**Background**

An importer of ready-to-fly hobby aircraft wants a caged FPV mini quadcopter for beginners. A camera in the nose sends its picture to a handset. The aircraft is sold through toy and hobby chains that reopen the price every year, and most returns come from broken rotors and worn-out motors. It should look like a small sports car. It is a cheap product, so every piece and every minute of assembly counts. We need 50,000 a year.

**Goals**

- Hover with video for 0.12 h (about 7 minutes) on 3.7 V, drawing no more than 35 W from the battery.
- Keep full thrust of at least 1.3 times the weight until the end of a flight.
- Fly at least 100 times on the same motors.
- Bump a wall at 1.5 m/s without a blade touching its cage, and keep a flat hand off the blades from above.
- Land at 1 m/s on all feet without damage.
- Let the user set the camera by hand, from level to at least 60° down. It must stay there in flight.
- Let the user change the battery without tools, with no way to fit it upside down.
- Let the user change a propeller with a small screwdriver.

**Constraints**

- At most 240 × 240 mm in plan and 80 mm high, for the retail box. At most 200 g ready to fly.
- Used indoors and in calm air outdoors, up to 35 °C.
- The battery is charged outside the aircraft on our existing charger. This has three flat contacts, 0.6 mm thick and 3 mm high, at 3 mm pitch: plus, thermistor, minus.
- Control and video both use the 2.4 GHz band of our handset.
- The maker moulds small plastic goods and assembles them by hand. Its presses take moulds with two slides at most, and its benches have no automatic screwdriving.

---

**What seven minutes on 3.7 V allows**

I start from the energy. 35 W for 0.12 h is 4.2 Wh, or 1.14 Ah at 3.7 V. A standard pouch cell of 8 × 30 × 50 mm holds 1.2 Ah and weighs 23 g, so I build around it. With motors, cages and body I count about 170 g before wires. The nominal figure is 160 g, but I size with the heavier one. Each rotor then lifts 42 g in hover.

Small brushed motors would need simpler electronics, but their brushes wear out within hours of flight, and 100 flights are 12 hours. I take brushless outrunners of size 1104 and drive the propellers directly. At 8,500 rpm per volt they give 60/(2π × 8,500) = 1.12 mN·m per ampere. I estimate 3.7 mN·m at 13,500 rpm for hover, which takes 3.7/1.12 + 0.25 = 3.55 A. The rated torque is 4.7 mN·m and the peak 5.9 mN·m at 5.5 A.

The rotor is 72 mm across. The 240 mm plan would allow 87 mm, which needs less ideal power. But torque at equal thrust grows with diameter, so hover would take 3.7 × 87/72 = 4.5 mN·m. The motor's peak would then cap thrust at 5.9/4.5 = 1.3 times the weight, before the bigger cages add theirs. At 72 mm, going from 13,500 to 17,000 rpm gives (17/13.5)² = 1.59 times hover thrust.

**Four cages with a car between them**

One round bumper ring about all four rotors would be the simplest cage. The motors stand at ±61 and ±58.5 mm, 84.5 mm from the centre, so the blade tips alone sweep a circle of 2 × (84.5 + 35.9) = 241 mm. That is over the limit before any clearance. Four separate cages of 87 mm fit in 209 × 204 mm, and a knock breaks one cheap piece instead of the whole ring. They leave a cross-shaped space: a 35 mm waist for the battery, and two wings where the arms enter.

A cage in one piece would have to leave its struts for every propeller change, and those joints should stay shut, because they take the bumps. So I split it. The lower part is a drum whose upper hoop has a bore 1 mm outside the lower hoop's outer face. Over the 18.8 mm of window that gives 3°, so the two mould halves shut on each other and no slide is needed. The upper part is a domed guard, held by twelve hooks with 0.8 mm barbs. It comes off for a change of propeller, which two M2 screws hold. Both are polypropylene, which bends at a hook without cracking. Above the propeller's screws the dome leaves 23 mm, so a pressing hand has room to flex it.

The propellers are polycarbonate with four blades. Their edges are 0.75 mm thick so that they fill. Arrows on hubs and arms show which hand goes where.

**Arms that take the landing**

A frame moulded in one piece with its arms saves twelve screws, but one broken arm scraps it. I make the arms separate, in PA6, each with a root in a pocket under the body. Two screws near the cage take a knock from above, and one further in takes a landing.

The arm is 7.4 × 4.2 mm, with a wire channel of 3.2 × 3 mm open below. This leaves a section modulus of about 14 mm³. Landing at 1 m/s carries ½ × 0.17 × 1² = 0.085 J. Shared by four arms of about 3.4 N/mm, that is √(2 × 21 × 3.4) = 12 N each. The stress at the body is 12 × 43.5/14 = 37 MPa, which PA6 bears even when moist. The inner screw sees about 38 N. Hollow TPE feet press into the pods and soften the blow, which I have not counted. A snap-on polypropylene cover closes the channel.

**Battery, board and body**

The belly and deck are ABS shells of about 1.1 mm that meet at one flat seam. Most things can therefore be laid into the belly from above. A battery hatch underneath would need a door as an extra piece, so the pack slides out through the tail instead. A lever on its lid catches 0.8 mm behind the deck's tail wall. Pinched against a grip below it, the lever needs 1.8 mm of travel at its end, at about 2 N/mm, so roughly 4 N. The same two fingers then draw the pack. Two rails in the bay run in rebates along the pack's lower edges, and an upside-down pack stops about 58 mm short. The pack's front carries the socket for the charger's three contacts.

At full power the battery gives up to 22.6 A: 4 × 5.5 A for the motors and the rest for the electronics. The cell is rated 25 × 1.2 = 30 A, and the connector and protection board 25 A.

The main board lies over the battery on four silicone grommets, which keep rotor vibration from the inertial sensor. Brass sleeves take the screws' clamping force past the rubber. The board carries the flight controller, the radio and four speed controllers. The bought video module sits in the nose, 3.5 mm above floor vents.

The car is an orange ABS canopy over the deck. One smoked polycarbonate moulding behind it makes all four windows, and two lenses cover the headlamps. The roof's button works the power switch on the board.

**A camera set by thumb**

A servo for the tilt adds mass, cost and wiring for something the user sets once a flight. The housing's two halves instead close round two 3 mm pins on a fork under the nose. An O-ring squeezed by 0.35 mm round one pin holds the setting. I estimate 18 N·mm of friction, while 4 g at 9 mm needs only 0.35 N·mm. The fork's base stops the camera at level and at 75° down, and a loop in its six-wire lead pays out as it turns.

**Putting it together**

1. Motors go on the arms, leads into the channels, then covers and feet.
2. The arms go under the belly, followed by the camera and the video module.
3. The board, bay roof and battery connector drop in as one unit, and the motors plug in.
4. The deck goes on, and the lamps' plug goes in through its window. Then come the button and the canopy, with four long screws from below.
5. Drums, propellers and guards follow, and last the welded battery pack.

A new propeller needs one guard off and two screws. The guard's barbs are flat on top, so its hooks have to be pressed inwards from the side windows with the screwdriver's tip. A new arm needs at least the canopy off to reach its plug, so that is a job for the service desk.

**Against the brief**

- Size: met, 209 × 204 × 72 mm before the cages grow.
- Mass: to be checked with the wires and the changes below. I count about 170 g without them, against 200 g.
- Power: to be tested, and probably missed with the changes below. Four motors take 4 × 3.55 A × 2.19 V = 31 W, and the electronics about 2 W. The 2 W to spare lift only 170 × (33/31)^(2/3) − 170 = 7 g more, for wires, cell, cages and bars together. The aircraft needs wider motors with the same speed per volt and less resistance, because the present windings of 0.12 ohm turn 4 × 3.55² × 0.12 = 6 W into heat.
- Flight time: probably missed, and to be tested. 33 W is about 9.8 A, because the pack's 0.035 ohm pulls 3.7 V down to 3.36 V. 1.2 Ah then lasts 7.3 minutes only if the cell is emptied. The controller lands before that, at a resting voltage of 3.5 V, so the flight will probably fall short: 0.12 h takes 9.8 × 0.12 = 1.18 Ah. The pack needs a larger cell, sized from its discharge curve at the 10.5 A that 35 W would draw, and its weight eats into the 2 W left below 35 W.
- Thrust: to be tested. I estimate 244 g with the cell at 3.5 V, or 1.4 times the weight. At 1.3 times, that carries 244/1.3 = 188 g, less what the bars take, so thrust counts on the wider motors too.
- 100 flights: to be tested, on the motor bearings.
- Wall bump: probably missed, to be tested, and my main worry. Blade tips clear the posts' ribs by about 4.7 mm. Stopping 0.19 J in that distance takes 41 N on average, and the cage is slender. A hard knock can push it into the blades. The cages must stand further out from the blades, and the motors further apart to keep the battery's waist. That leaves each cage under 8 mm all round, a quarter of the plan's spare 31 mm; whether it is enough has to be worked out from their stiffness, and it adds weight.
- Flat hand from above: to be tested. The unloaded dome stands at least 15 mm above the blades, but I have not worked out how far a hand bends it. A finger still passes the side windows, about 32 × 19 mm, the dome's gaps and, from below, the wide openings between the arm's struts. Arm, drum and guard need bars close enough to keep a child's finger off the blades from every side; their spacing has to be found with a test finger, and they cost weight and thrust.
- Landing: 37 MPa on paper, to be tested. A fall from 1 m carries twenty times the energy and may break an arm.
- Camera tilt: met, 75°. Holding in flight is to be tested.
- Battery change: met, with about 4 N on the latch and an upside-down pack stopped 58 mm short.
- Charger contacts: met in size, as slots of 0.8 × 3.2 mm at 3 mm pitch take the 0.6 × 3 mm contacts. But the socket is symmetrical, so a pack laid upside down on the charger would swap plus and minus. I have to ask the importer whether the charger bars that; if not, the charger needs rails like the bay's, to fit the pack's rebates.
- Propeller change: to be tested. A small screwdriver reaches everything, but twelve square hooks may be too fiddly for a beginner. In that case the barbs need sloping tops, so that the guard pulls off.
- 35 °C: to be tested. The body breathes mostly through its floor, and I estimate the board at 75 °C in 40 °C air, against the chips' 85 °C. The pack adds 9.8² × 0.035 = 3.4 W of heat in its bay. How warm the cell gets by the end of a flight has to be worked out against its maker's limit, usually 60 °C.
- Radio: both links are on 2.4 GHz as asked. How they share the band is to be tested.
- Moulds: met. The deck and the foot use two slides each, the battery lid one.
- Cost: not costed. There are 44 screws to drive by hand, or 2.2 million a year for 50,000 aircraft. Whether the benches and presses can keep up isn't shown; their hours and the price of a piece must be worked out before release. Arms, drums and guards come in two hands, which means three more moulds than a corner symmetrical about its arm would need.

The model that follows doesn't yet have the closer bars, the wider cages, the larger cell or the wider motors. The bars hold up its release, because fingers are at stake. So do the other three, because they change the moulds.

design.py (build123d, millimetres) builds the pieces and their assembly, and ends with product, the parts list, where each made piece names the folder of its shop programs. Its other words: bodies: what moves as one, the first standing still; joins: how the copies of a body hold; joints: a tree, each at 0 in the pose drawn; after: joints that move first; holds_by: the pair that keeps a setting, or hand, or load; stops: copies that meet at the end of a range; followers: pushed along until they touch; cables: drawn only; order: each copy with the way it comes from, and how far; show: about six seconds of the product at work; comes_out: pulls right out; limbs: a latch, tab or flap that bends as part of its piece; yearly: how many are made in a year; spec: the ratings, loads, sizes and flows of such a product; drives: what moves each axis; balances: it walks, flies, swims or balances. Part 1 of 3:

FILE: design.py
"""Caged FPV toy quadcopter with a sports-car canopy. The nose points to -y."""
import math
from bisect import bisect
from functools import cache
from itertools import accumulate

from build123d import *


# Mouldings in general
WALL = 1.1
DRAFT = 1
SHUT_OFF = 3  # where the steel of a mould shuts on steel
PIN_SLOPE = 0.009  # the least draft, on core pins and slides
BOSS_D, PILOT_D, CLEAR_D, HEAD_ROOM_D = 3.8, 1.35, 1.9, 3.7  # for 1.7 mm thread-forming screws
SMALL_PILOT_D = 1.1  # for 1.4 mm thread-forming screws
LEAD_IN = 0.3
CATCH_PLAY = 0.15  # under each barb, for the scatter of two mouldings

# Corners. A corner's pieces are drawn about its motor's axis with the arm along +x; hand B mirrors hand A.
MOTOR_X, MOTOR_Y = 61, 58.5
ARM_ANGLE = 56
CORNERS = {  # x, y, heading of the arm, hand (1: A, anticlockwise; -1: B), angle of a blade
    "front right": (-MOTOR_X, -MOTOR_Y, ARM_ANGLE, 1, 43),
    "front left": (MOTOR_X, -MOTOR_Y, 180 - ARM_ANGLE, -1, 19),
    "rear left": (MOTOR_X, MOTOR_Y, 180 + ARM_ANGLE, 1, 48),
    "rear right": (-MOTOR_X, MOTOR_Y, -ARM_ANGLE, -1, 45),
}

# Drum
LOW_HOOP_Z, LOW_HOOP_TOP, LOW_HOOP_R = 25.8, 31, 41.2
TOP_HOOP_Z, TOP_HOOP_TOP = 49.8, 52.9
HOOP_WALL = 1.1
HOOP_STEP = 1  # from the lower hoop's outside to the upper hoop's bore: 3 deg of shut-off in the windows
TOP_HOOP_BORE_R = LOW_HOOP_R + HOOP_STEP
TOP_HOOP_R = TOP_HOOP_BORE_R + HOOP_WALL
POST_ANGLES = [38 + 60 * k for k in range(6)]
POST_HALF_ANGLE = 7.4
POST_BEVEL = 40  # gives the posts' edges draft toward both halves of the mould
POST_RIB_YS, POST_RIB_DEPTH = (3.25, 4.4), 1.5
SOCKET_R, SOCKET_HALF, SOCKET_Z, SOCKET_TOP = 37, 3.5, 24.8, 33
SOCKET_SLOT_HALF, SOCKET_BAR = 2.4, 1
SOCKET_ANGLES = POST_ANGLES[:5]
SADDLE_R, SADDLE_HALF, SADDLE_TOP = 36.9, 5.4, 34.8

# Arm, pod and foot
ARM_Z, ARM_TOP, ARM_HALF = 26.8, 31, 3.7
ARM_PLAY = 0.15
POD_TOP_R, POD_R, POD_BORE_R, POD_Z = 8.4, 9.2, 8, 22
STRUT_ANGLES = POST_ANGLES[1:5]
STRUT_HALF, STRUT_PAD, STRUT_PAD_H = 0.6, (23.5, 27.5), 0.45
PRONG_R, PRONG_END_R, PRONG_T, PRONG_TOP, PRONG_ROOT, BARB = 38.2, 39.8, 0.8, 34.8, 1.4, 0.55
TONGUE_FROM, TONGUE_KNEE, TONGUE_TO, TONGUE_HALF, TONGUE_END_HALF, TONGUE_PLAY = 43.5, 55, 60, 6, 2.5, 0.2
TONGUE_SCREWS = [(47.6, -3.9), (47.6, 3.9), (57.6, 0)]  # two take a knock on the cage from above, the third a landing
PLUG_WAY, POD_SLOT_X, WIRE_HOLE_X = (4.8, 7.6), 4.6, 52.6  # the motor's plug passes pod and tongue with 0.45 a side
CHANNEL_HALF, CHANNEL_TOP = 1.7, ARM_TOP - 1.2
POD_DECK_Z = ARM_TOP - 1.5  # the motor's screws end 0.7 under its windings
ARROW, ARROW_DEPTH, ARM_ARROW_X, HUB_ARROW_R = [(-0.8, -1.1), (0.8, -1.1), (0, 1.3)], 0.2, 11.5, 3.4  # the way of turning, alike on an arm and its propeller
POD_RING, POD_RING_Z = 0.2, POD_Z + 0.9  # keeps the foot in
ARM_COVER_T = 1
COVER_HOOK_HALF, COVER_HOOK_T, COVER_BARB = 1.4, 0.8, 0.45
FOOT_NECK_TOP, FOOT_GRIP, FOOT_WALL = 25.7, 0.2, 1.1
FOOT_BOWL = [(POD_R, POD_Z), (9.8, 17), (9.7, 13), (7.8, 9.2), (5, 6.3), (3.6, 3.4)]  # r, z
FOOT_TIP_R = 2.9

# Guard
GUARD_R, GUARD_BORE_R, GUARD_HOOP_TOP = TOP_HOOP_R + 0.2, TOP_HOOP_BORE_R - 0.1, 54.4
GUARD_RING_R, GUARD_RING_TOP, GUARD_TOP = 28.2, 71.2, 72.2
GUARD_BAR, GUARD_EYE_R, GUARD_SPOKE_Y, GUARD_NODE_D = 1.4, 7.8, 4, 2.6
GUARD_CROWN_H, GUARD_RING_H = 1.7, 1.6  # depth of the bars
SCALLOP_ANGLE, SCALLOP_HALF_ANGLE, SCALLOP_R = 45 - ARM_ANGLE, 27, 16.8
LEG_HALF_ANGLE, LEG_WIDTH = 30, 1.6
HOOK_R, HOOK_T, HOOK_Z = 40.7, 0.9, 47.8
HOOK_BARB = 0.8  # deeper than the guard's play and the scatter of both hoops; the guard's hoop twists to let it pass
LUG_R = GUARD_R + 0.15  # keeps the hoop whole outside the opening over each barb
HOOK_FROM, HOOK_ANGLE, HOOK_CHEEK_ANGLE = POST_HALF_ANGLE + 0.3, 2.4, 1.5

# Motor: brushless outrunner 1104, heights from its mounting face
MOTOR_R, MOTOR_H, MOTOR_SHAFT_D = 7.1, 10.4, 1.5
CAN_Z, CAN_TOP, CAN_T = 1.2, 6.6, 0.5
STATOR_R, STATOR_Z, STATOR_H, TUBE_R = 5.5, 2.8, 4, 2.5
MOTOR_BEARING_D, MOTOR_BEARING_H, MOTOR_BEARING_ZS = 4, 2, (0.6, 5.3)  # 681X, 1.5 x 4 x 2
MOTOR_BASE_H, LEAD_SLOT = 2, (3.6, 7.4, -1.6, 1.6)
MOTOR_SCREWS = [(0, -4.5), (0, 4.5)]  # M2 on the 9 mm circle of 11xx motors
BELL_UNDER_Z = 7.8
PROP_SCREW_R, PROP_SCREW_ANGLE = 2.5, 45  # T-mount: two M2 screws 5 apart, beside the 1.5 shaft

# Propeller, heights from its seat
PROP_Z = ARM_TOP + MOTOR_H
HUB_R, HUB_H, HUB_SCREW_Z, PROP_SCREW_HEAD_D = 5.2, 5.5, 5, 3.5
BLADES, BLADE_CAMBER = 4, 0.04
BLADE_EDGE = 0.75  # thick enough to fill
BLADE = [  # radius, trailing and leading edge across, their heights, thickness
    (4.2, -2.2, 2.4, 0.8, 4.6, 1.4),
    (7.5, -3.9, 4.4, -0.2, 5, 1.35),
    (12, -5.7, 6.1, -0.9, 5.1, 1.25),
    (17, -6.3, 6.9, -0.8, 5, 1.2),
    (22, -6.2, 6.8, 0, 4.5, 1.15),
    (27, -5.5, 6.2, 0.8, 4.1, 1.15),
    (31, -4.6, 5.2, 1.5, 3.9, 1.15),
    (34, -3.6, 3.6, 2, 3.6, 1.15),
    (35.8, -2.4, 1.2, 2.3, 3.1, 1.15),
]

# Body: deck above the seam, belly below it
BELLY_Z, SEAM_Z, DECK_Z = 26, 43, 55
FLOOR_Z, CEILING_Z = BELLY_Z + WALL, DECK_Z - WALL
WING_TIP_X, WING_TIP_R, WING_CORNER_R = 52, 36, 9
NOSE_Y, NOSE_R, NOSE_CORNER_R = 50.3, 75, 8
BITE_R = TOP_HOOP_R + 0.15
DECK_SKIN = [(SEAM_Z, 0, 0, 0), (52.5, 0.2, 0.2, 0.2), (DECK_Z, 0.8, 2.7, 1.4)]  # z, then set back at the cages, wing tips, nose
DECK_ROOM = [(SEAM_Z - 1, 1.08, 1.08, 1.08), (52.1, 1.25, 1.25, 1.25), (CEILING_Z, 1.7, 3.1, 2.2)]
BELLY_SKIN = [(BELLY_Z, 1.6, 2.4, 1.6), (28, 0.4, 0.8, 0.4), (SEAM_Z, 0, 0, 0)]
BELLY_ROOM = [(FLOOR_Z, 2.3, 3, 2.3), (28.4, 1.5, 1.9, 1.5), (SEAM_Z + 1, 1.07, 1.05, 1.07)]
CHIN_Y = -46.5
BODY_SCREWS = [(-44, 0), (44, 0)]  # hold the deck
CANOPY_SCREWS = [(x, y) for x in (-22.5, 22.5) for y in (-25, 25)]  # pass from the belly through the deck into the canopy
BODY_SCREW_Z, CANOPY_SCREW_Z, SPIGOT_H = 40.8, 41.8, 1
ARM_BOSS_H, FORK_BOSS_H = 4.5, 5.5
DECK_WINDOWS = [(-19, 19, -33.5, 2.5), (-19, 19, 11.5, 30), (-15, 15, 20, 39)]  # the lamps' plug is reached through the first
WING_WINDOW_X, WING_WINDOW = 31.5, (9.5, 17)
NOSE_LAMP_Z, NOSE_RECESS_W, NOSE_RECESS_H = 47.6, 9.6, 4.6
LEAD_NOTCH_HALF, LEAD_NOTCH_Z = 3.4, 34.5
VENT_W = 1.6
VENTS = [(x, y, y + 13) for x in (-7, -3.5, 0, 3.5, 7) for y in (-34, 5, 22)] + [(s * x, -4, 4) for s in (-1, 1) for x in (21.5, 25, 33.5, 37)]  # x, from y, to y: under the video module, the pack and the wings

# Canopy, heights from the deck
CANOPY_CLEAR = 20  # a height that clears the roof
CAR = [  # y, half width, height of the centre line, then x and z of the roof's edge, the belt and the shoulder
    (-50, 14, -0.4, 6, -0.6, 9.5, -1.4, 12, -2.6),
    (-47.5, 17, 2, 7.5, 1.8, 12, 1.2, 15.2, -0.8),
    (-44, 19.3, 4.1, 9.5, 3.8, 14.2, 3.8, 18.2, 0.6),
    (-40, 20.8, 5.5, 11.5, 5.1, 16.2, 6.1, 20.2, 1.9),
    (-36, 22.6, 6.5, 13.3, 6, 18.3, 7.4, 22.1, 3.3),
    (-31, 24.6, 7.5, 14.5, 6.9, 20.2, 8.1, 24, 5),
    (-24, 25.3, 8.5, 15.5, 7.8, 20.6, 8.3, 24.4, 6),
    (-14, 25.3, 9.3, 15.5, 8.8, 20.7, 8.3, 24.4, 6.2),
    (-7, 25.3, 12.3, 15.2, 11.7, 20.5, 8.3, 24.4, 6.3),
    (1, 25.3, 14.9, 15, 14.4, 20.5, 8.5, 24.4, 6.5),
    (9, 25.3, 15.3, 15, 14.8, 20.7, 8.8, 24.4, 7),
    (18, 25.3, 14.4, 14.8, 13.8, 20.7, 9, 24.4, 7.5),
    (27, 25.2, 12.2, 14.3, 11.5, 20.3, 9, 24.3, 7.5),
    (35, 23.2, 9.8, 13.5, 9.2, 18.5, 8.7, 22.4, 7.2),
    (42, 20, 8.8, 11.5, 8.4, 16, 7.9, 19.2, 6.3),
    (49, 16.5, 6.8, 9, 6.4, 13, 5.6, 15.6, 4),
]
WING = [  # x, half length, height of the centre line, then y and z of the crown, the crease and the edge
    (20, 40, 4, 16, 3.9, 28, 3.4, 35.5, 0.3),
    (25, 35, 3.8, 13, 3.7, 24, 3.2, 30.8, 0.3),
    (32, 29, 3.3, 10, 3.2, 18.5, 2.8, 24.8, 0.3),
    (40, 23, 2.6, 7, 2.5, 13, 2.2, 18.6, 0.3),
    (45, 18.5, 1.9, 5, 1.8, 9.5, 1.6, 14.6, 0.3),
    (50, 14, 0.7, 3, 0.7, 6, 0.6, 10.5, 0),
]
WING_EDGE = [(22, 32), (25, 29.4), (32.2, 23.3), (40.2, 17), (45.6, 12), (47.8, 5.5), (48.3, 0)]
SKIRT_Z = -7  # the lofts run on below the deck and are trimmed there
CAR_NOSE_Y, CAR_NOSE_R, CAR_TAIL_Y, CAR_TAIL_R = -48.3, 70, 47.6, 50
BONNET = [(11.6, -45), (17.2, -16.5), (14.5, -13.8)]  # one half, as are the next two
ROOF = [(13.9, -1.4), (13.2, 10), (13, 23), (13.2, 31), (13.8, 45)]
HAUNCH = [(16.5, 28.7), (20.3, 27.4), (22.4, 27.6), (20.8, 35), (17.4, 42), (15.2, 43.5)]
PANEL_RISE, WING_PANEL_RISE = 0.35, 0.25
WING_CREASE = [(21, 24.5), (26.5, 20), (31.5, 16.6), (37, 13.8), (43, 11.6), (49.5, 10.2)]
SCOOP = [(4.4, -20), (15, -20), (9.6, -42.8), (3.5, -42.8)]
SCOOP_FLOOR = [(-18, 9.6), (-23, 8.4), (-28, 7), (-33, 4.9), (-37, 4.1)]  # y, z
SCOOP_STEP, SCOOP_END = 0.25, (-45, 3.4)
WINDSCREEN = [(13.1, -11.8), (0, -12.8), (12.4, 0.3), (0, 0.7)]  # front corner and middle, rear corner and middle
REAR_WINDOW = [(12, 26.2), (0, 27.2), (11.6, 32.4), (0, 34.4)]
SIDE_WINDOW = [(18.7, -4.5), (16.2, 5), (16.6, 20.6), (18.6, 20.6), (19.9, 8)]  # tip, top, two rear corners, bottom
PANE_SINK, PANE_PLAY, GLAZING_T, CEMENT = 0.25, 0.15, 1, 0.05
GLAZING = [(15, -15), (21.3, -6.5), (21.3, 22.5), (13.5, 36.2)]  # one half
GLAZING_HOLE_Y, GLAZING_HOLE = 13.5, (26, 21)  # under the roof
LAMP_AT, LAMP_ANGLE, LAMP_LENGTH, LAMP_WIDTH = (18.8, -39.6), 63, 13.6, 4.6
LAMP_FLANGE, LAMP_RISE = 1.6, 0.15
CANOPY_PINS, CANOPY_PIN_D, CANOPY_PIN_Z = [((0, -38), 5.5), ((0, 42), 8.2)], 1.8, -2.5  # place and root
BUTTON_Y, BUTTON_D, BUTTON_TOP, BUTTON_FLANGE_D, BUTTON_FLANGE_Z = 7, 8.6, 15.5, 10.2, 12.5
BUTTON_FLOAT = 0.4  # it lies on the switch and can rise so far, so that no scatter holds the switch down
STEM_HALF, STEM_RIB, STEM_GUIDE_D, STEM_GUIDE_H = 2, 1.4, 6.2, 6
STEM_SHOULDER_HALF, BUTTON_DROP = 2.9, 0.4  # the shoulder lands on the guide just after the switch has closed
HEADLAMP_LEDS = [(s * (LAMP_AT[0] - 0.3), LAMP_AT[1] + 0.6) for s in (-1, 1)]  # under the middle of each lens
LED_D, LED_FLANGE_D, LED_FLANGE_H, LED_H, LED_LEGS, LED_PITCH = 3, 3.8, 1, 5.2, 2, 2.54

# Camera, drawn about its tilt axis
PIVOT_Y, PIVOT_Z, TILT_DOWN = -57, 33.3, 75
CAMERA_W, CAMERA_H, CAMERA_CORNER, CAMERA_FRONT, CAMERA_BACK = 19.6, 13.6, 2.6, 9, 4.4
CAMERA_BEVEL, FACE_WALL, FACE_RECESS = 1.1, 1.7, (12.8, 7.4, 0.6)
LENS_RING_D, LENS_D = 6.4, 4.4
CAMERA_SCREWS = [(-5.3, -2.3), (5.3, -2.3)]
SENSOR_BOARD_Z, SENSOR_BOARD_T = 2.8, 0.8
PIN_D, PIN_PLAY, COLLAR_R = 3, 0.1, 3.4
HEEL_XS, HEEL_LENGTH = (3.2, 7.2), 6.6  # they stop the camera at level, on the fork's base
RING_CORD, RING_SQUEEZE = 1.5, 0.35  # O-ring 3 x 1.5
CHEEK_X = CAMERA_W / 2 + RING_CORD - RING_SQUEEZE
CHEEK_T, CHEEK_DRAFT, CHEEK_TOP, KNUCKLE_R, KNUCKLE_T = 2.5, 1.6, 38, 4.2, 2.6
FORK_Z, FORK_REAR_Y = BELLY_Z - 2.2, -37
FORK_SCREWS = [(-7.5, -41.5), (7.5, -41.5)]

# Battery and its bay
PACK_HALF, PACK_FRONT_Y, PACK_REAR_Y, PACK_H, PACK_WALL, PACK_CORNER = 16.8, -14, 48.5, 12.4, 1, 3
PACK_Z, PACK_PLAY = FLOOR_Z + 0.1, 0.25
PACK_SEAM_Z = PACK_Z + PACK_H / 2
PACK_NOSE_HALF, PACK_NOSE = 13, (2, 1.2)  # lead-in ramps: long, high
KEY_X, KEY_H, KEY_END_Y = 15.4, 1.6, 45  # rebates along the pack's lower edges run on the bay's two rails, which bar a pack that is upside down
CELL_T, CELL_W, CELL_L, CELL_Y = 8, 30, 50, 21  # pouch cell 803050
CELL_PLAY, CELL_LEAD_HALF = 0.3, 1.3
TAPE, TAPE_T = (24, 12), 1
GUARD_BOARD_Y, GUARD_BOARD_T = PACK_FRONT_Y + 5.5, 1
BLADE_XS, BLADE_SIZE, BLADE_LEAD_IN = (-3, 0, 3), (0.6, 4.5, 3), 0.5  # plus, thermistor, minus
PACK_SOCKET_HALF, PACK_SOCKET_H = 5, 5
BAY_HALF, BAY_TOP, BAY_WALL_END_Y = PACK_HALF + PACK_PLAY, PACK_Z + PACK_H + PACK_PLAY, 33
BAY_FRONT_Y = PACK_FRONT_Y - 0.1
FLANGE_HALF, FLANGE_T = 8.5, 2
FLANGE_Y = BAY_FRONT_Y - WALL - 0.1
# The latch is a lever on the pack's lid, and catches behind the deck's tail wall. Pinched against the grip, with about 4 N, it frees the pack and lands on the grip's end.
LATCH_HALF, LATCH_T, LATCH_ROOT_Y, LATCH_END_Y, LATCH_SWING = 7.5, 1.8, 31, 60, 5
LATCH_BARB_HALF, LATCH_CATCH, LATCH_Y = 5, 0.8, NOSE_Y - WALL - 0.35
LATCH_TOP = SEAM_Z - CATCH_PLAY - PACK_SEAM_Z  # heights from the pack's seam
LATCH_STOP_Z = LATCH_TOP - LATCH_T - (LATCH_END_Y - LATCH_ROOT_Y) * (math.tan(math.radians(LATCH_SWING)) - PIN_SLOPE)
GRIP_DEPTH, GRIP_RIB_YS, GRIP_RIB_H = 3, (53, 55.5, 58), 0.5

# Boards and plugs
BOARD_Z, BOARD_T = 44, 1
BOARD_TOP = BOARD_Z + BOARD_T
BOARD_OUTLINE = [(16, -30), (18.5, -27.5), (18.5, -21.5), (23, -19), (23, 19), (14, 22), (10, 30)]  # one half
BOARD_SCREWS = [(x, y) for x in (-19.6, 19.6) for y in (-15.5, 15.5)]
BOARD_HOLE_D, GROMMET_D, GROMMET_LIP = 3.5, 4.6, 1  # the lips as fitted, squeezed by a tenth
SLEEVE_D, SLEEVE_WALL, SLEEVE_HEAD_D = 2.5, 0.3, 4  # DIN 7340 A
BATTERY_PADS = [(x, -24.5) for x in BLADE_XS]
BAROMETER_AT, BAROMETER, BAROMETER_FOAM = (0, -8), (2.5, 2, 1), (6, 6, 3)
MOTOR_SOCKET_X, MOTOR_SOCKET_Y, MOTOR_PITCH = 23, 6.5, 2
MOTOR_SOCKET = (7.9, 6, 4.8)  # wide, deep, high
SIGNAL_SOCKET, LAMP_SOCKET, SIGNAL_PITCH = (8, 4.3, 2.9), (10, 4.3, 2.9), 1
LAMP_SOCKET_AT, VIDEO_SOCKET_AT = (-10.7, -27), (10, -29.4)
PLUG_OUT, PLUG_GRIP = 2, 0.06
VIDEO_W, VIDEO_L, VIDEO_T, VIDEO_Y = 28, 15, 0.8, -30.5
VIDEO_Z = FLOOR_Z + 3.5  # air from the vents passes under it
VIDEO_SCREWS, VIDEO_RESTS = [(-12, -26), (12, -26)], [(x, -36.7) for x in (-11, 0, 11)]
VIDEO_SOCKET_XS, VIDEO_SOCKET_Y = (0, 9.5), -36
SWITCH_W, SWITCH_BODY_H, SWITCH_H, SWITCH_BUTTON_D, SWITCH_TRAVEL = 6, 3.5, 4.3, 3.5, 0.25


# Features that many pieces share

def polar(r, angle):
    return r * math.cos(math.radians(angle)), r * math.sin(math.radians(angle))


def both_sides(half):
    """A closed outline from its +x half."""
    return [*half, *((-x, y) for x, y in reversed(half))]


def flat(points):
    return Face(Wire.make_polygon(points))


def peg(d, z0, z1, at=(0, 0), draft=DRAFT):
    """A boss or core pin, d across at z0 and narrowing toward z1."""
    plane = Plane((*at, z0), x_dir=(1, 0, 0), z_dir=(0, 0, z1 - z0))
    if not draft:
        return Solid.make_cylinder(d / 2, abs(z1 - z0), plane)
    return Solid.make_cone(d / 2, d / 2 - abs(z1 - z0) * math.tan(math.radians(draft)), abs(z1 - z0), plane)


def prism(face, z0, z1, draft=DRAFT):
    """A face of the XY plane, full size at z0 and narrowing toward z1."""
    face = face.faces()[0].moved(Pos(0, 0, z0))
    if not draft:
        return Solid.extrude(face, (0, 0, z1 - z0))
    far = face.outer_wire().offset_2d(-abs(z1 - z0) * math.tan(math.radians(draft)), kind=Kind.INTERSECTION)
    return Solid.make_loft([face.outer_wire(), far.moved(Pos(0, 0, z1 - z0))], ruled=True)


def slab(x0, x1, y0, y1, z0, z1, draft=DRAFT):
    """A rib or pocket, full size at z0 and narrowing toward z1."""
    return prism(flat([(x0, y0), (x1, y0), (x1, y1), (x0, y1)]), z0, z1, draft)


def turned(profile, start=0, sweep=360):
    """An outline of (r, z) revolved about Z."""
    return Solid.revolve(flat([(*polar(r, start), z) for r, z in profile]), sweep, Axis.Z)


def across(profile, x0, x1):
    """An outline of (y, z) drawn along X."""
    return Solid.extrude(flat([(x0, y, z) for y, z in profile]), (x1 - x0, 0, 0))


def along(profile, y0, y1):
    """An outline of (x, z) drawn along Y."""
    return Solid.extrude(flat([(x, y0, z) for x, z in profile]), (0, y1 - y0, 0))


def tapered(x0, x1, y0, y1, levels):
    """A block through levels of (z, how much larger it is on each side)."""
    return Solid.make_loft([flat([(x0 - g, y0 - g, z), (x1 + g, y0 - g, z), (x1 + g, y1 + g, z), (x0 - g, y1 + g, z)]).outer_wire() for z, g in levels], ruled=True)


def screw_hole(d, z0, z1, at):
    """A cored hole with a lead-in at its mouth, z0."""
    way = math.copysign(1, z1 - z0)
    return turned([(0, z0), (d / 2 + LEAD_IN, z0), (d / 2, z0 + way * LEAD_IN), (d / 2 - PIN_SLOPE * abs(z1 - z0), z1), (0, z1)]).moved(Pos(*at))


def spun(shapes, angles):
    return [shape.rotate(Axis.Z, angle) for angle in angles for shape in shapes]


def pair(shape):
    return [shape, shape.mirror(Plane.YZ)]


def other_hand(shape, plane=Plane.XZ):
    with BuildPart() as piece:
        add(shape)
        mirror(about=plane, mode=Mode.REPLACE)
    return piece.part


def corner(name):
    x, y, heading, _, _ = CORNERS[name]
    return Location((x, y, 0), heading)


# Cage

def socket_slots():
    """What is cored from below in the drum: a slot in each socket, and the notch over the arm."""
    slot = slab(SOCKET_R - 1, PRONG_END_R + 0.25, -SOCKET_SLOT_HALF - 0.12, SOCKET_SLOT_HALF + 0.12, SOCKET_Z - 0.5, ARM_TOP)
    notch = slab(SADDLE_R - 1, TOP_HOOP_R, -ARM_HALF - 0.3, ARM_HALF + 0.3, SOCKET_Z - 0.5, ARM_TOP + ARM_PLAY)
    return [*spun([slot], SOCKET_ANGLES), notch]


@cache
def make_drum_a():
    low_bore = LOW_HOOP_R - HOOP_WALL
    edge_x, edge_y = polar(LOW_HOOP_R, POST_HALF_ANGLE)
    bevel_x, bevel_y = polar(3, POST_BEVEL)
    post_half = [(edge_x - bevel_x, edge_y - bevel_y), (edge_x, edge_y), (edge_x + bevel_x, edge_y - bevel_y)]
    post = Solid.extrude(flat([(x, s * y, LOW_HOOP_TOP) for s in (1, -1) for x, y in post_half[::s]]), (TOP_HOOP_BORE_R - LOW_HOOP_R, 0, TOP_HOOP_Z - LOW_HOOP_TOP))
    rib_side = [(low_bore - POST_RIB_DEPTH, SOCKET_Z), (low_bore + 0.2, SOCKET_Z), (low_bore + 0.2, LOW_HOOP_TOP), (TOP_HOOP_BORE_R + 0.1, TOP_HOOP_Z - 0.2),
                (TOP_HOOP_BORE_R - 0.6, TOP_HOOP_Z - 0.2), (low_bore - POST_RIB_DEPTH + 0.1, SOCKET_TOP + 0.5)]
    rib = along(rib_side, 0, SADDLE_HALF) & slab(SOCKET_R, TOP_HOOP_R, *POST_RIB_YS, SOCKET_Z, TOP_HOOP_Z, 0.52)
    with BuildPart() as drum:
        with BuildSketch(Plane.XZ):  # the upper hoop is wider than the lower, so the windows need no slides
            Polygon((low_bore - 0.1, LOW_HOOP_Z), (LOW_HOOP_R - 0.1, LOW_HOOP_Z), (LOW_HOOP_R, LOW_HOOP_TOP), (TOP_HOOP_R - 0.05, TOP_HOOP_Z),
                    (TOP_HOOP_R, TOP_HOOP_TOP), (TOP_HOOP_BORE_R + LEAD_IN, TOP_HOOP_TOP), (TOP_HOOP_BORE_R + 0.05, TOP_HOOP_TOP - 0.6),
                    (TOP_HOOP_BORE_R, TOP_HOOP_Z), (low_bore, LOW_HOOP_TOP), align=None)
        revolve(axis=Axis.Z)
        add(peg(2 * TOP_HOOP_R + 6, LOW_HOOP_TOP, TOP_HOOP_Z, draft=0).cut(*spun([post], POST_ANGLES)), mode=Mode.SUBTRACT)
        add(spun([slab(SOCKET_R, low_bore + 0.5, -SOCKET_HALF, SOCKET_HALF, SOCKET_Z, SOCKET_TOP)], SOCKET_ANGLES))
        add(spun([rib, rib.mirror(Plane.XZ)], POST_ANGLES))  # stiffen the posts along both edges
        add(slab(SADDLE_R, LOW_HOOP_R - 0.5, -SADDLE_HALF, SADDLE_HALF, SOCKET_Z, SADDLE_TOP))  # bridges the arm
        add(socket_slots(), mode=Mode.SUBTRACT)
        prong_way = slab(SOCKET_R + SOCKET_BAR, PRONG_END_R + 0.1, -SOCKET_SLOT_HALF, SOCKET_SLOT_HALF, ARM_TOP - 1, SOCKET_TOP + 1, 0)
        add(spun([prong_way], SOCKET_ANGLES), mode=Mode.SUBTRACT)
    return drum.part


def make_drum_b():
    return other_hand(make_drum_a())


GUARD_UNDERSIDE = [(0, GUARD_TOP - GUARD_CROWN_H), (GUARD_RING_R - 0.6, GUARD_RING_TOP - GUARD_RING_H), (GUARD_BORE_R, TOP_HOOP_TOP + 0.7), (GUARD_BORE_R, TOP_HOOP_TOP)]
HOOK_ANGLES = [a + s * (HOOK_FROM + HOOK_ANGLE / 2) for a in POST_ANGLES for s in (-1, 1)]
HOOK_HALF = math.radians(HOOK_ANGLE / 2) * HOOK_R
HOOK_TIP_R, HOOK_CATCH_Z = TOP_HOOP_BORE_R + HOOK_BARB, TOP_HOOP_Z - CATCH_PLAY
HOOK_LEAN = (TOP_HOOP_TOP - HOOK_CATCH_Z) * math.tan(math.radians(SHUT_OFF))


def hook_windows():
    """The opening over each barb, through which the mould forms it."""
    opening = tapered(HOOK_R + HOOK_T, HOOK_TIP_R, -HOOK_HALF, HOOK_HALF, [(HOOK_CATCH_Z, 0), (TOP_HOOP_TOP, HOOK_LEAN), (GUARD_HOOP_TOP + 2, HOOK_LEAN + 0.05)])
    return spun([opening], HOOK_ANGLES)


@cache
def make_guard_a():
    node_x, node_y = polar(GUARD_RING_R, SCALLOP_HALF_ANGLE)
    scallop_radius = ((node_x - SCALLOP_R) ** 2 + node_y ** 2) / (2 * (node_x - SCALLOP_R))
    leg_top = Vector(node_x, node_y, GUARD_RING_TOP - GUARD_BAR / 2)
    leg_way = Vector(*polar(GUARD_R - 0.8, LEG_HALF_ANGLE), GUARD_HOOP_TOP - GUARD_BAR / 2) - leg_top
    leg_plane = Plane(leg_top, x_dir=(-leg_way.Y, leg_way.X, 0), z_dir=(leg_way.X, leg_way.Y, 0))
    leg = Solid.extrude(leg_plane * flat(both_sides([(LEG_WIDTH / 2 + 0.1, -3), (LEG_WIDTH / 2 - 0.1, 3)])), leg_way)
    with BuildSketch() as third:
        with Locations((SCALLOP_R + scallop_radius, 0)):
            Circle(scallop_radius + GUARD_BAR / 2)
            Circle(scallop_radius - GUARD_BAR / 2, mode=Mode.SUBTRACT)
        Circle(GUARD_RING_R, mode=Mode.INTERSECT)
        spoke_from = math.sqrt(GUARD_EYE_R ** 2 - GUARD_SPOKE_Y ** 2)
        spoke_to = SCALLOP_R + scallop_radius - math.sqrt(scallop_radius ** 2 - GUARD_SPOKE_Y ** 2)
        with Locations(*[((spoke_from + spoke_to) / 2, s * GUARD_SPOKE_Y) for s in (-1, 1)]):
            Rectangle(spoke_to - spoke_from, GUARD_BAR)
    with BuildSketch() as bars:
        for outer, inner in ((GUARD_R + 1, GUARD_BORE_R + 0.2), (GUARD_RING_R + GUARD_BAR / 2, GUARD_RING_R - GUARD_BAR / 2), (GUARD_EYE_R + GUARD_BAR / 2, GUARD_EYE_R - GUARD_BAR / 2)):
            Circle(outer)
            Circle(inner, mode=Mode.SUBTRACT)
        with PolarLocations(0, 3, SCALLOP_ANGLE):
            add(third.sketch)
        with Locations(*[polar(GUARD_RING_R, SCALLOP_ANGLE + 120 * k + s * SCALLOP_HALF_ANGLE) for k in range(3) for s in (-1, 1)]):
            Circle(GUARD_NODE_D / 2)
    with BuildPart() as web:
        extrude(bars.sketch, amount=GUARD_TOP + 1, dir=(0, 0, 1))
        add(spun([leg, leg.mirror(Plane.XZ)], [SCALLOP_ANGLE + 120 * k for k in range(3)]))
    hoop = [(GUARD_BORE_R, TOP_HOOP_TOP), (GUARD_R, TOP_HOOP_TOP), (GUARD_R - 0.05, GUARD_HOOP_TOP - 0.4), (GUARD_R - 0.45, GUARD_HOOP_TOP), (GUARD_BORE_R, GUARD_HOOP_TOP)]
    lug = [(HOOK_R - 0.5, TOP_HOOP_TOP), (LUG_R, TOP_HOOP_TOP), (LUG_R - 0.03, GUARD_HOOP_TOP), (HOOK_R - 0.45, GUARD_HOOP_TOP)]
    hook = [(HOOK_R - HOOK_LEAN - 0.1, TOP_HOOP_TOP), (HOOK_R + 0.08, HOOK_Z), (HOOK_R + HOOK_T, HOOK_Z), (HOOK_TIP_R, HOOK_CATCH_Z - 0.4), (HOOK_TIP_R, HOOK_CATCH_Z),
            (HOOK_R + HOOK_T, HOOK_CATCH_Z), (HOOK_R + HOOK_T + 0.2, TOP_HOOP_TOP)]
    drafted_hook = along(hook, -2 * HOOK_HALF, 2 * HOOK_HALF) & slab(HOOK_R - 1, GUARD_R, -HOOK_HALF, HOOK_HALF, TOP_HOOP_TOP, HOOK_Z, 0.7)
    pilot = [(GUARD_BORE_R - 0.9, TOP_HOOP_TOP + 1.8), (GUARD_BORE_R - 0.85, TOP_HOOP_TOP - 1.2), (GUARD_BORE_R - 0.3, TOP_HOOP_TOP - 1.2), (GUARD_BORE_R, TOP_HOOP_TOP - 0.7), (GUARD_BORE_R, TOP_HOOP_TOP + 1.8)]
    with BuildPart() as guard:
        with BuildSketch(Plane.XZ):
            Polygon(*GUARD_UNDERSIDE[:3], (GUARD_R - 0.6, TOP_HOOP_TOP + 0.7), (GUARD_R - 0.6, GUARD_HOOP_TOP), (GUARD_RING_R + 0.3, GUARD_RING_TOP), (0, GUARD_TOP), align=None)
        revolve(axis=Axis.Z)
        add(web.part, mode=Mode.INTERSECT)
        add(turned(hoop))
        add([turned(lug, a - HOOK_ANGLE / 2 - HOOK_CHEEK_ANGLE, HOOK_ANGLE + 2 * HOOK_CHEEK_ANGLE) for a in HOOK_ANGLES])
        add(spun([drafted_hook], HOOK_ANGLES))  # they catch under the drum's hoop, on both sides of each post
        add(hook_windows(), mode=Mode.SUBTRACT)
        add([turned(pilot, SCALLOP_ANGLE + LEG_HALF_ANGLE + 60 * k - 0.8, 1.6) for k in range(6)])  # centre it in the drum
    return guard.part


def make_guard_b():
    return other_hand(make_guard_a())


# Arm

PRONG_Y, PRONG_CATCH_Z = SOCKET_SLOT_HALF - 0.1, SOCKET_TOP + CATCH_PLAY


def tongue_plan(start, grow=0.0):
    """The arm's root, which lies in a pocket under the belly."""
    half = [(start, TONGUE_HALF + grow), (TONGUE_KNEE + grow / 3, TONGUE_HALF + grow), (TONGUE_TO + grow, TONGUE_END_HALF + grow / 2)]
    return flat([*((x, -y) for x, y in half), *reversed(half)])


def plug_way(x, levels):
    """A hole for the motor's plug, through levels of (z, how much larger it is on each side)."""
    long, wide = PLUG_WAY
    with BuildPart() as way:
        for z, g in levels:
            with BuildSketch(Plane((x, 0, z))):
                RectangleRounded(long + 2 * g, wide + 2 * g, 0.9 + g)
        loft(ruled=True)
    return way.solid()


def arrow(r, z):
    return prism(flat(ARROW), z, z - ARROW_DEPTH, 0).moved(Pos(r, 0))


@cache
def make_arm_a():
    prong = [(PRONG_Y - 0.1, ARM_Z), (PRONG_Y, PRONG_CATCH_Z), (SOCKET_SLOT_HALF + BARB, PRONG_CATCH_Z), (SOCKET_SLOT_HALF + BARB, PRONG_CATCH_Z + 0.4),
             (PRONG_Y - 0.2, PRONG_TOP), (PRONG_Y - PRONG_T + 0.05, PRONG_TOP), (PRONG_Y - PRONG_T - 0.1, ARM_Z + PRONG_ROOT)]
    fork = across(both_sides(prong), PRONG_R, PRONG_END_R + 1) & slab(PRONG_R, PRONG_END_R, -4, 4, ARM_Z, PRONG_TOP + 1)
    strut = slab(POD_BORE_R + 0.2, PRONG_R + 0.3, -STRUT_HALF, STRUT_HALF, ARM_Z, ARM_TOP, 0.8)
    strut_pad = slab(*STRUT_PAD, -STRUT_HALF + 0.1, STRUT_HALF - 0.1, ARM_TOP, ARM_TOP + STRUT_PAD_H)
    bore = [(0, POD_Z), (POD_BORE_R + POD_RING, POD_Z), (POD_BORE_R - POD_RING, POD_Z + 0.5), (POD_BORE_R - POD_RING, POD_RING_Z), (POD_BORE_R, POD_RING_Z + 0.5),
            (POD_BORE_R - POD_RING - 0.03, POD_DECK_Z), (0, POD_DECK_Z)]
    with BuildPart() as arm:
        with BuildSketch(Plane.XZ):  # motor pod
            Polygon((0, POD_Z), (POD_R - 0.1, POD_Z), (POD_R, ARM_Z), (POD_TOP_R + 0.2, ARM_TOP - 0.4), (POD_TOP_R - 0.2, ARM_TOP), (0, ARM_TOP), align=None)
        revolve(axis=Axis.Z)
        add(slab(POD_BORE_R - 1, TONGUE_FROM + 1, -ARM_HALF, ARM_HALF, ARM_Z, ARM_TOP))
        add(prism(tongue_plan(TONGUE_FROM), ARM_Z, ARM_TOP))
        add(spun([strut, strut_pad, fork], STRUT_ANGLES))
        add(turned(bore), mode=Mode.SUBTRACT)
        add(slab(POD_BORE_R - 2, WIRE_HOLE_X, -CHANNEL_HALF, CHANNEL_HALF, POD_Z - 1, CHANNEL_TOP), mode=Mode.SUBTRACT)  # wire channel
        add(plug_way(POD_SLOT_X, [(POD_DECK_Z, 0), (ARM_TOP - LEAD_IN, 0), (ARM_TOP, LEAD_IN)]), mode=Mode.SUBTRACT)
        add(plug_way(WIRE_HOLE_X, [(ARM_Z, LEAD_IN + 0.05), (ARM_Z + LEAD_IN, 0.05), (ARM_TOP, 0)]), mode=Mode.SUBTRACT)
        add(arrow(ARM_ARROW_X, ARM_TOP), mode=Mode.SUBTRACT)
        with BuildSketch(Plane.XY.offset(ARM_TOP)):
            Circle(1.3)  # frees the shaft's end
            with Locations(*MOTOR_SCREWS):
                Circle(1.1)
        extrude(amount=POD_DECK_Z - ARM_TOP, mode=Mode.SUBTRACT)
        add([peg(CLEAR_D + 0.1, ARM_Z, ARM_TOP, at, 0.6) for at in TONGUE_SCREWS], mode=Mode.SUBTRACT)
    return arm.part


def make_arm_b():
    return other_hand(make_arm_a())


COVER_END_X, COVER_CATCH_Z = WIRE_HOLE_X + PLUG_WAY[0] / 2 + 0.6, ARM_TOP + CATCH_PLAY
COVER_HOOK_XS, COVER_HOOK_FACE = (WIRE_HOLE_X - COVER_HOOK_HALF, WIRE_HOLE_X + COVER_HOOK_HALF), ((ARM_HALF, ARM_Z), (ARM_HALF + 0.04, COVER_CATCH_Z))


def make_arm_cover():  # closes the wire channel
    channel_half, (screw_x, screw_y) = CHANNEL_HALF - 0.2, TONGUE_SCREWS[1]
    half = [(POD_BORE_R - 1, channel_half), (POD_R + 0.2, channel_half), (POD_R + 0.2, ARM_HALF), (COVER_END_X, ARM_HALF)]
    hook = [(ARM_HALF - COVER_HOOK_T - 0.05, ARM_Z), *COVER_HOOK_FACE, (ARM_HALF + COVER_BARB, COVER_CATCH_Z),
            (ARM_HALF + COVER_BARB, COVER_CATCH_Z + 0.3), (ARM_HALF - 0.1, COVER_CATCH_Z + 1.3), (ARM_HALF - COVER_HOOK_T + 0.05, COVER_CATCH_Z + 1.3)]
    drafted_hook = across(hook, TONGUE_FROM, TONGUE_TO) & slab(*COVER_HOOK_XS, 0, TONGUE_HALF, ARM_Z, COVER_CATCH_Z + 2, 0.6)
    with BuildPart() as cover:
        with BuildSketch(Plane.XY.offset(ARM_Z)):  # its narrow end lies in the pod's notch, on the neck of the foot
            Polygon(*[(x, -y) for x, y in half], *reversed(half), align=None)
            with GridLocations(1, 2 * screw_y, 1, 2), Locations((screw_x, 0)):  # the screws' heads bear on the arm itself
                Circle(HEAD_ROOM_D / 2, mode=Mode.SUBTRACT)
        extrude(amount=-ARM_COVER_T)
        add([slab(x, x + 1.2, -channel_half, channel_half, ARM_Z, ARM_Z + 0.8, 8) for x in (16, 36)])  # locate it in the channel
        add([drafted_hook, drafted_hook.mirror(Plane.XZ)])  # they catch on top of the tongue
    return cover.part


FOOT_NECK_R = POD_BORE_R + FOOT_GRIP
FOOT_HOLLOW = [(FOOT_NECK_R - FOOT_WALL + 0.1, POD_Z - 0.6), (8.6, 17), (8.6, 13.3), (7, 9.9), (4.2, 7), (2.5, 3.6)]  # r, z


def foot_room():
    with BuildPart() as room:
        with BuildSketch(Plane.XZ):
            with BuildLine():
                Spline(*FOOT_HOLLOW)
                Polyline(FOOT_HOLLOW[-1], (FOOT_TIP_R - FOOT_WALL, 1.5), (0, 1.5), (0, FOOT_NECK_TOP + 1), (FOOT_NECK_R - FOOT_WALL + 0.2, FOOT_NECK_TOP + 1), FOOT_HOLLOW[0])
            make_face()
        revolve(axis=Axis.Z)
    return room.part


def make_foot():
    with BuildPart() as foot:
        with BuildSketch(Plane.XZ):
            with BuildLine():
                Spline(*FOOT_BOWL)
                Polyline(FOOT_BOWL[-1], (FOOT_TIP_R + 0.05, 1.3), (FOOT_TIP_R - 0.15, 0.9), (FOOT_TIP_R - 0.5, 0.8), (FOOT_TIP_R - 0.8, 0), (0, 0), (0, FOOT_NECK_TOP), (FOOT_NECK_R - 0.35, FOOT_NECK_TOP),
                         (FOOT_NECK_R - 0.03, FOOT_NECK_TOP - 1), (FOOT_NECK_R, POD_RING_Z + 0.6), (FOOT_NECK_R - POD_RING, POD_RING_Z), (FOOT_NECK_R - POD_RING, POD_Z), FOOT_BOWL[0])
            make_face()
        revolve(axis=Axis.Z)
        add(foot_room(), mode=Mode.SUBTRACT)
    return foot.part


# Propeller

def blade_line(row, side, reach=0.0):
    """The upper (side 1), lower (-1) or mean (0) line of a blade's section, from the trailing to the leading edge."""
    r, y0, y1, z0, z1, thick = row
    points = []
    for k in range(7):
        s = -reach + (1 + 2 * reach) * k / 6
        belly = 4 * s * (1 - s)
        half = (BLADE_EDGE + (thick - BLADE_EDGE) * belly * (0.7 + 0.6 * s)) / 2 * math.hypot(1, (z1 - z0) / (y1 - y0))
        points.append((r, y0 + (y1 - y0) * s, z0 + (z1 - z0) * s + BLADE_CAMBER * (y1 - y0) * belly + side * half))
    return Edge.make_spline([Vector(p) for p in points], parameters=list(range(7)))


def blade_section(row):
    upper, lower = blade_line(row, 1), blade_line(row, -1)
    return Wire([upper, Edge.make_line(upper @ 1, lower @ 1), lower, Edge.make_line(lower @ 0, upper @ 0)])


PROP_SCREWS = [polar(PROP_SCREW_R, PROP_SCREW_ANGLE + a) for a in (0, 180)]


@cache
def make_propeller_a():
    blade = Solid.make_loft([blade_section(row) for row in BLADE])
    with BuildPart() as propeller:
        add(peg(2 * HUB_R, 0, HUB_H))
        chamfer(propeller.edges().group_by(Axis.Z)[-1], 0.3)
        add(spun([blade], range(0, 360, 360 // BLADES)))
        add(screw_hole(MOTOR_SHAFT_D + 0.1, 0, HUB_H, (0, 0)), mode=Mode.SUBTRACT)
        with BuildSketch(Plane.XY.offset(HUB_H)):  # seat of the screws' heads
            SlotCenterToCenter(2 * PROP_SCREW_R, PROP_SCREW_HEAD_D + 0.2, rotation=PROP_SCREW_ANGLE)
        extrude(amount=HUB_SCREW_Z - HUB_H, mode=Mode.SUBTRACT)
        add([peg(2.2, 0, HUB_SCREW_Z, at, 0.6) for at in PROP_SCREWS], mode=Mode.SUBTRACT)
        add([peg(2.4, 0, HUB_H - 1.3, polar(PROP_SCREW_R + 0.5, PROP_SCREW_ANGLE + a)) for a in (90, 270)], mode=Mode.SUBTRACT)  # keep the wall even
        add(spun([arrow(HUB_ARROW_R, HUB_H)], (PROP_SCREW_ANGLE + 90, PROP_SCREW_ANGLE + 270)), mode=Mode.SUBTRACT)
    return propeller.part


def make_propeller_b():
    return other_hand(make_propeller_a())


# Body

@cache
def body_plan(bite=0.0, tip=0.0, nose=0.0):
    """The cross that the four cages leave between them, set back by so much at the cages, the wing tips and the nose."""
    with BuildSketch() as plan:
        Rectangle(MOTOR_X, 4 * NOSE_Y)
        for s in (-1, 1):
            with Locations((0, s * (NOSE_R - NOSE_Y))):
                Circle(NOSE_R - nose, mode=Mode.INTERSECT)
        SlotOverall(2 * (WING_TIP_X - tip), 2 * (WING_TIP_R - tip))
        with GridLocations(2 * MOTOR_X, 2 * MOTOR_Y, 2, 2):
            Circle(BITE_R + bite, mode=Mode.SUBTRACT)
        fillet([v for v in plan.vertices() if abs(v.X) > MOTOR_X / 2], WING_CORNER_R - bite)
        fillet([v for v in plan.vertices() if abs(v.Y) > WING_TIP_R], NOSE_CORNER_R - bite)
    return plan.face()


def hull(levels):
    return Solid.make_loft([body_plan(*back).outer_wire().moved(Pos(0, 0, z)) for z, *back in levels], ruled=True)


NOSE_PLANE = Plane((0, -NOSE_Y, NOSE_LAMP_Z), x_dir=(1, 0, 0), z_dir=(0, 1, 0))  # its z runs into the body
NOSE_LAMP_SEAT = 4


def nose_opening(reach=1.0):
    """The recess and the lamp's hole in the nose, from reach in front of it."""
    with BuildPart() as opening:
        with BuildSketch(NOSE_PLANE.offset(-reach)):
            SlotOverall(NOSE_RECESS_W, 0.6 * NOSE_RECESS_H)
            Circle(NOSE_RECESS_H / 2 + 0.2)
        extrude(amount=reach + 0.5)
        add(NOSE_PLANE * peg(LED_D + 0.15, 0, NOSE_LAMP_SEAT + 0.1, draft=0.7))
    return opening.part


def tail_opening(reach=1.0):
    """The tail lamp's hole, from reach behind the tail."""
    return (NOSE_PLANE * screw_hole(LED_D + 0.15, 0, NOSE_LAMP_SEAT + 0.1, (0, 0)).fuse(peg(LED_D + 0.15 + 2 * LEAD_IN, 0, -reach, draft=0))).solid().rotate(Axis.Z, 180)


HEADLAMP_SEAT_Z = DECK_Z - 0.1 - LED_H + LED_FLANGE_H  # the lamp's tip lies just under the lens


def stem(z0, z1, grow=0.0):
    """The power button's stem, a cross in section, from z0 to z1."""
    a, b = STEM_HALF + grow, STEM_RIB / 2 + grow
    return prism(flat(both_sides([(b, -a), (b, -b), (a, -b), (a, b), (b, b), (b, a)])), z0, z1, 0.5)


def stem_way():
    """The stem's own draft gives 0.12 of play in it."""
    return stem(DECK_Z + STEM_GUIDE_H, CEILING_Z, 0.05).moved(Pos(0, BUTTON_Y))

@cache
def make_deck():
    with BuildPart() as deck:
        add(hull(DECK_SKIN))
        add(hull(DECK_ROOM), mode=Mode.SUBTRACT)
        add([peg(BOSS_D + 0.2, CEILING_Z + 0.2, SEAM_Z - SPIGOT_H, at) for at in BODY_SCREWS])  # their ends locate the deck in the belly
        add([screw_hole(PILOT_D, SEAM_Z - SPIGOT_H, SEAM_Z + 7, at) for at in BODY_SCREWS], mode=Mode.SUBTRACT)
        add([peg(BOSS_D + 0.6, CEILING_Z + 0.2, SEAM_Z, at, 0.6) for at in CANOPY_SCREWS])
        add([screw_hole(CLEAR_D + 0.25, SEAM_Z, DECK_Z, at) for at in CANOPY_SCREWS], mode=Mode.SUBTRACT)
        lamp_ribs = pair(slab(1.4, 2.75, -NOSE_Y - 1, NOSE_LAMP_SEAT + 0.04 - NOSE_Y, CEILING_Z + 0.2, NOSE_LAMP_Z - 2.6, 0.6) & hull(DECK_SKIN))
        add(spun(lamp_ribs, (0, 180)))  # they seat the nose and tail lamps, and stiffen the tail over the battery's latch
        add([nose_opening(), tail_opening()], mode=Mode.SUBTRACT)
        add([peg(LED_D + 2.2, CEILING_Z + 0.2, HEADLAMP_SEAT_Z, at) for at in HEADLAMP_LEDS])
        add([screw_hole(LED_D + 0.2, HEADLAMP_SEAT_Z, DECK_Z, at) for at in HEADLAMP_LEDS], mode=Mode.SUBTRACT)
        with BuildSketch(Plane.XY.offset(DECK_Z)):
            for x0, x1, y0, y1 in DECK_WINDOWS:
                with Locations(((x0 + x1) / 2, (y0 + y1) / 2)):
                    RectangleRounded(x1 - x0, y1 - y0, 3)
            with GridLocations(2 * WING_WINDOW_X, 1, 2, 1):
                Ellipse(*WING_WINDOW)
        extrude(amount=-WALL, mode=Mode.SUBTRACT)
        add([screw_hole(CANOPY_PIN_D + 0.2, DECK_Z, CEILING_Z, at) for at, _ in CANOPY_PINS], mode=Mode.SUBTRACT)
        add(peg(STEM_GUIDE_D, DECK_Z, DECK_Z + STEM_GUIDE_H, (0, BUTTON_Y)))  # holds the button upright until the canopy is on, and keeps it from turning
        add(stem_way(), mode=Mode.SUBTRACT)
    return deck.part


def chin(y, top):
    """The room in front of y, under the overhang of the nose."""
    return across([(y - 10, top), (y, top), (y + 0.4, BELLY_Z - 1), (y - 10, BELLY_Z - 1)], -MOTOR_X / 2, MOTOR_X / 2)


def arm_pockets(grow=0.0):
    pocket = prism(tongue_plan(TONGUE_FROM - 5, TONGUE_PLAY + grow), BELLY_Z - 0.5, ARM_TOP + grow)
    return [pocket.moved(corner(name)) for name in CORNERS]


def screw_wells():
    return [peg(HEAD_ROOM_D + 0.35, BELLY_Z - 0.5, z, at, 0.7) for places, z in ((BODY_SCREWS, BODY_SCREW_Z), (CANOPY_SCREWS, CANOPY_SCREW_Z)) for at in places]


def belly_notches():
    """The mouth of the battery bay with its ramp, and the notch for the camera's lead."""
    mouth = [(WING_TIP_R, FLOOR_Z), (NOSE_Y - 3, FLOOR_Z), (NOSE_Y + 1, BELLY_Z), (NOSE_Y + 1, SEAM_Z + 1), (WING_TIP_R, SEAM_Z + 1)]
    return [across(mouth, -MOTOR_X, MOTOR_X) & slab(-BAY_HALF - 0.3, BAY_HALF + 0.3, WING_TIP_R, NOSE_Y + 5, SEAM_Z + 1, BELLY_Z),
            slab(-LEAD_NOTCH_HALF, LEAD_NOTCH_HALF, -NOSE_Y - 2, CHIN_Y + 3, SEAM_Z + 1, LEAD_NOTCH_Z)]


ARM_SCREWS = [tuple((corner(name) * Pos(*at)).position)[:2] for name in CORNERS for at in TONGUE_SCREWS]


def belly_room():
    return hull(BELLY_ROOM).cut(chin(CHIN_Y + WALL, SEAM_Z + 2), *arm_pockets(WALL))


def belly_pilots():
    """The pilot holes for the screws of the arms and the camera's fork, cored from below."""
    return [*(screw_hole(PILOT_D, ARM_TOP, ARM_TOP + ARM_BOSS_H, at) for at in ARM_SCREWS), *(screw_hole(PILOT_D, BELLY_Z, FLOOR_Z + FORK_BOSS_H, at) for at in FORK_SCREWS)]


@cache
def make_belly():
    flange_back = FLANGE_Y - FLANGE_T - 0.1
    with BuildPart() as belly:
        add(hull(BELLY_SKIN))
        add(chin(CHIN_Y, SEAM_Z - WALL), mode=Mode.SUBTRACT)
        add(belly_room(), mode=Mode.SUBTRACT)
        add(arm_pockets(), mode=Mode.SUBTRACT)
        # battery bay: side walls, front stop, and the slot of the connector's flange
        add(pair(slab(BAY_HALF - 0.05, BAY_HALF + WALL + 0.1, -18, BAY_WALL_END_Y, FLOOR_Z, BAY_TOP, 0.6)))
        add(pair(slab(PACK_SOCKET_HALF + 0.3, BAY_HALF + 0.5, BAY_FRONT_Y - WALL - 0.1, BAY_FRONT_Y + 0.05, FLOOR_Z, BAY_TOP, 0.6)))
        add(pair(slab(FLANGE_HALF + 0.1, FLANGE_HALF + 0.1 + WALL, flange_back - WALL, BAY_FRONT_Y - 0.5, FLOOR_Z, PACK_SEAM_Z + 2, 0.6)))
        add(pair(slab(FLANGE_HALF - 2, FLANGE_HALF + 0.6, flange_back - WALL, flange_back, FLOOR_Z, PACK_SEAM_Z + 2, 0.6)))
        # bosses
        add([peg(BOSS_D + 0.3, FLOOR_Z, BAY_TOP, at, 0.7) for at in BOARD_SCREWS])
        add([peg(BOSS_D, ARM_TOP + 0.5, ARM_TOP + ARM_BOSS_H, at) for at in ARM_SCREWS])
        add([peg(BOSS_D, FLOOR_Z, FLOOR_Z + FORK_BOSS_H, at) for at in FORK_SCREWS])
        add([peg(BOSS_D - 0.4, FLOOR_Z, VIDEO_Z, at) for at in VIDEO_SCREWS] + [peg(2, FLOOR_Z, VIDEO_Z, at) for at in VIDEO_RESTS])
        add([screw_hole(SMALL_PILOT_D, VIDEO_Z, FLOOR_Z - 0.2, at) for at in VIDEO_SCREWS], mode=Mode.SUBTRACT)
        add([peg(HEAD_ROOM_D + 2.45, FLOOR_Z, SEAM_Z, at, 0.6) for at in BODY_SCREWS + CANOPY_SCREWS])
        add(screw_wells(), mode=Mode.SUBTRACT)
        add([peg(BOSS_D + 0.15, SEAM_Z, SEAM_Z - SPIGOT_H, at, 5) for at in BODY_SCREWS], mode=Mode.SUBTRACT)
        add([peg(CLEAR_D + 0.1, SEAM_Z, BODY_SCREW_Z, at) for at in BODY_SCREWS + CANOPY_SCREWS], mode=Mode.SUBTRACT)
        add([screw_hole(PILOT_D, BAY_TOP, BAY_TOP - 7, at) for at in BOARD_SCREWS], mode=Mode.SUBTRACT)
        add(belly_pilots(), mode=Mode.SUBTRACT)
        long, wide = PLUG_WAY[0] / 2 + 0.2, PLUG_WAY[1] / 2 + 0.8  # clear of the plug and of the arm cover's barbs
        add([slab(WIRE_HOLE_X - long, WIRE_HOLE_X + long, -wide, wide, ARM_TOP, ARM_TOP + WALL).moved(corner(name)) for name in CORNERS], mode=Mode.SUBTRACT)
        add(belly_notches(), mode=Mode.SUBTRACT)
        add(pair(slab(KEY_X + PACK_PLAY, BAY_HALF + 0.1, BAY_FRONT_Y - 0.5, KEY_END_Y, FLOOR_Z, PACK_Z + KEY_H - 0.2)))  # the rails that key the pack
        with BuildSketch(Plane.XY.offset(BELLY_Z)):  # vents
            for x, y0, y1 in VENTS:
                with Locations((x, (y0 + y1) / 2)):
                    SlotOverall(y1 - y0, VENT_W, rotation=90)
        extrude(amount=WALL, mode=Mode.SUBTRACT)
    return belly.part


ROOF_T, ROOF_LEAD_IN, BRIDGE_YS = 1, 0.7, (41.5, 44.5)


def latch_way():
    """Where the battery's latch passes through the bay roof."""
    return slab(-LATCH_HALF - 0.5, LATCH_HALF + 0.5, WING_TIP_R, NOSE_Y + 2, BAY_TOP, SEAM_Z + 0.15, SHUT_OFF)


def roof_mouth():
    """What the lead-in takes off the bay roof's lip."""
    inset = 0.1 + ROOF_LEAD_IN
    return slab(-BAY_HALF - 3, BAY_HALF + 3, BRIDGE_YS[1], NOSE_Y + 2, BAY_TOP, BAY_TOP + ROOF_LEAD_IN, 0) - hull([(BAY_TOP, *[inset] * 3), (BAY_TOP + ROOF_T, *[inset - ROOF_T] * 3)])


def make_bay_roof():
    top = BAY_TOP + ROOF_T
    half = [(12, FLANGE_Y - FLANGE_T - 0.5), (17, -18.3), (22, -18.3), (22, -12.5), (18.3, -10), (18.3, 10), (22, 12.5), (22, 18.3), (18.3, 20.5), (18.3, BAY_WALL_END_Y), (PACK_HALF, WING_TIP_R), (PACK_HALF, NOSE_Y + 1)]
    with BuildSketch() as plan:
        Polygon(*both_sides(half), align=None)
        add(body_plan(0.1, 0.1, 0.1), mode=Mode.INTERSECT)
    with BuildSketch() as lip:  # closes the tail above the pack
        add(plan.sketch)
        add(body_plan(1.3, 1.3, 1.3), mode=Mode.SUBTRACT)
    with BuildPart() as roof:
        add(prism(plan.sketch, BAY_TOP, top, 0))
        add(prism(lip.sketch, top, SEAM_Z - 0.1, 0))
        add([peg(GROMMET_D - 0.4, top, BOARD_Z - GROMMET_LIP, at) for at in BOARD_SCREWS])
        add([peg(CLEAR_D, BOARD_Z - GROMMET_LIP, BAY_TOP, at, 0.6) for at in BOARD_SCREWS], mode=Mode.SUBTRACT)
        with BuildSketch(Plane.XY.offset(BAY_TOP)):
            with Locations((0, 0), (0, 29)):
                RectangleRounded(26, 24, 3)
        extrude(amount=ROOF_T, mode=Mode.SUBTRACT)
        add(slab(-LATCH_HALF - 1.6, LATCH_HALF + 1.6, *BRIDGE_YS, top, SEAM_Z + 0.15 + ROOF_T))  # ties the two sides together over the latch
        add([latch_way(), roof_mouth()], mode=Mode.SUBTRACT)
    return roof.part
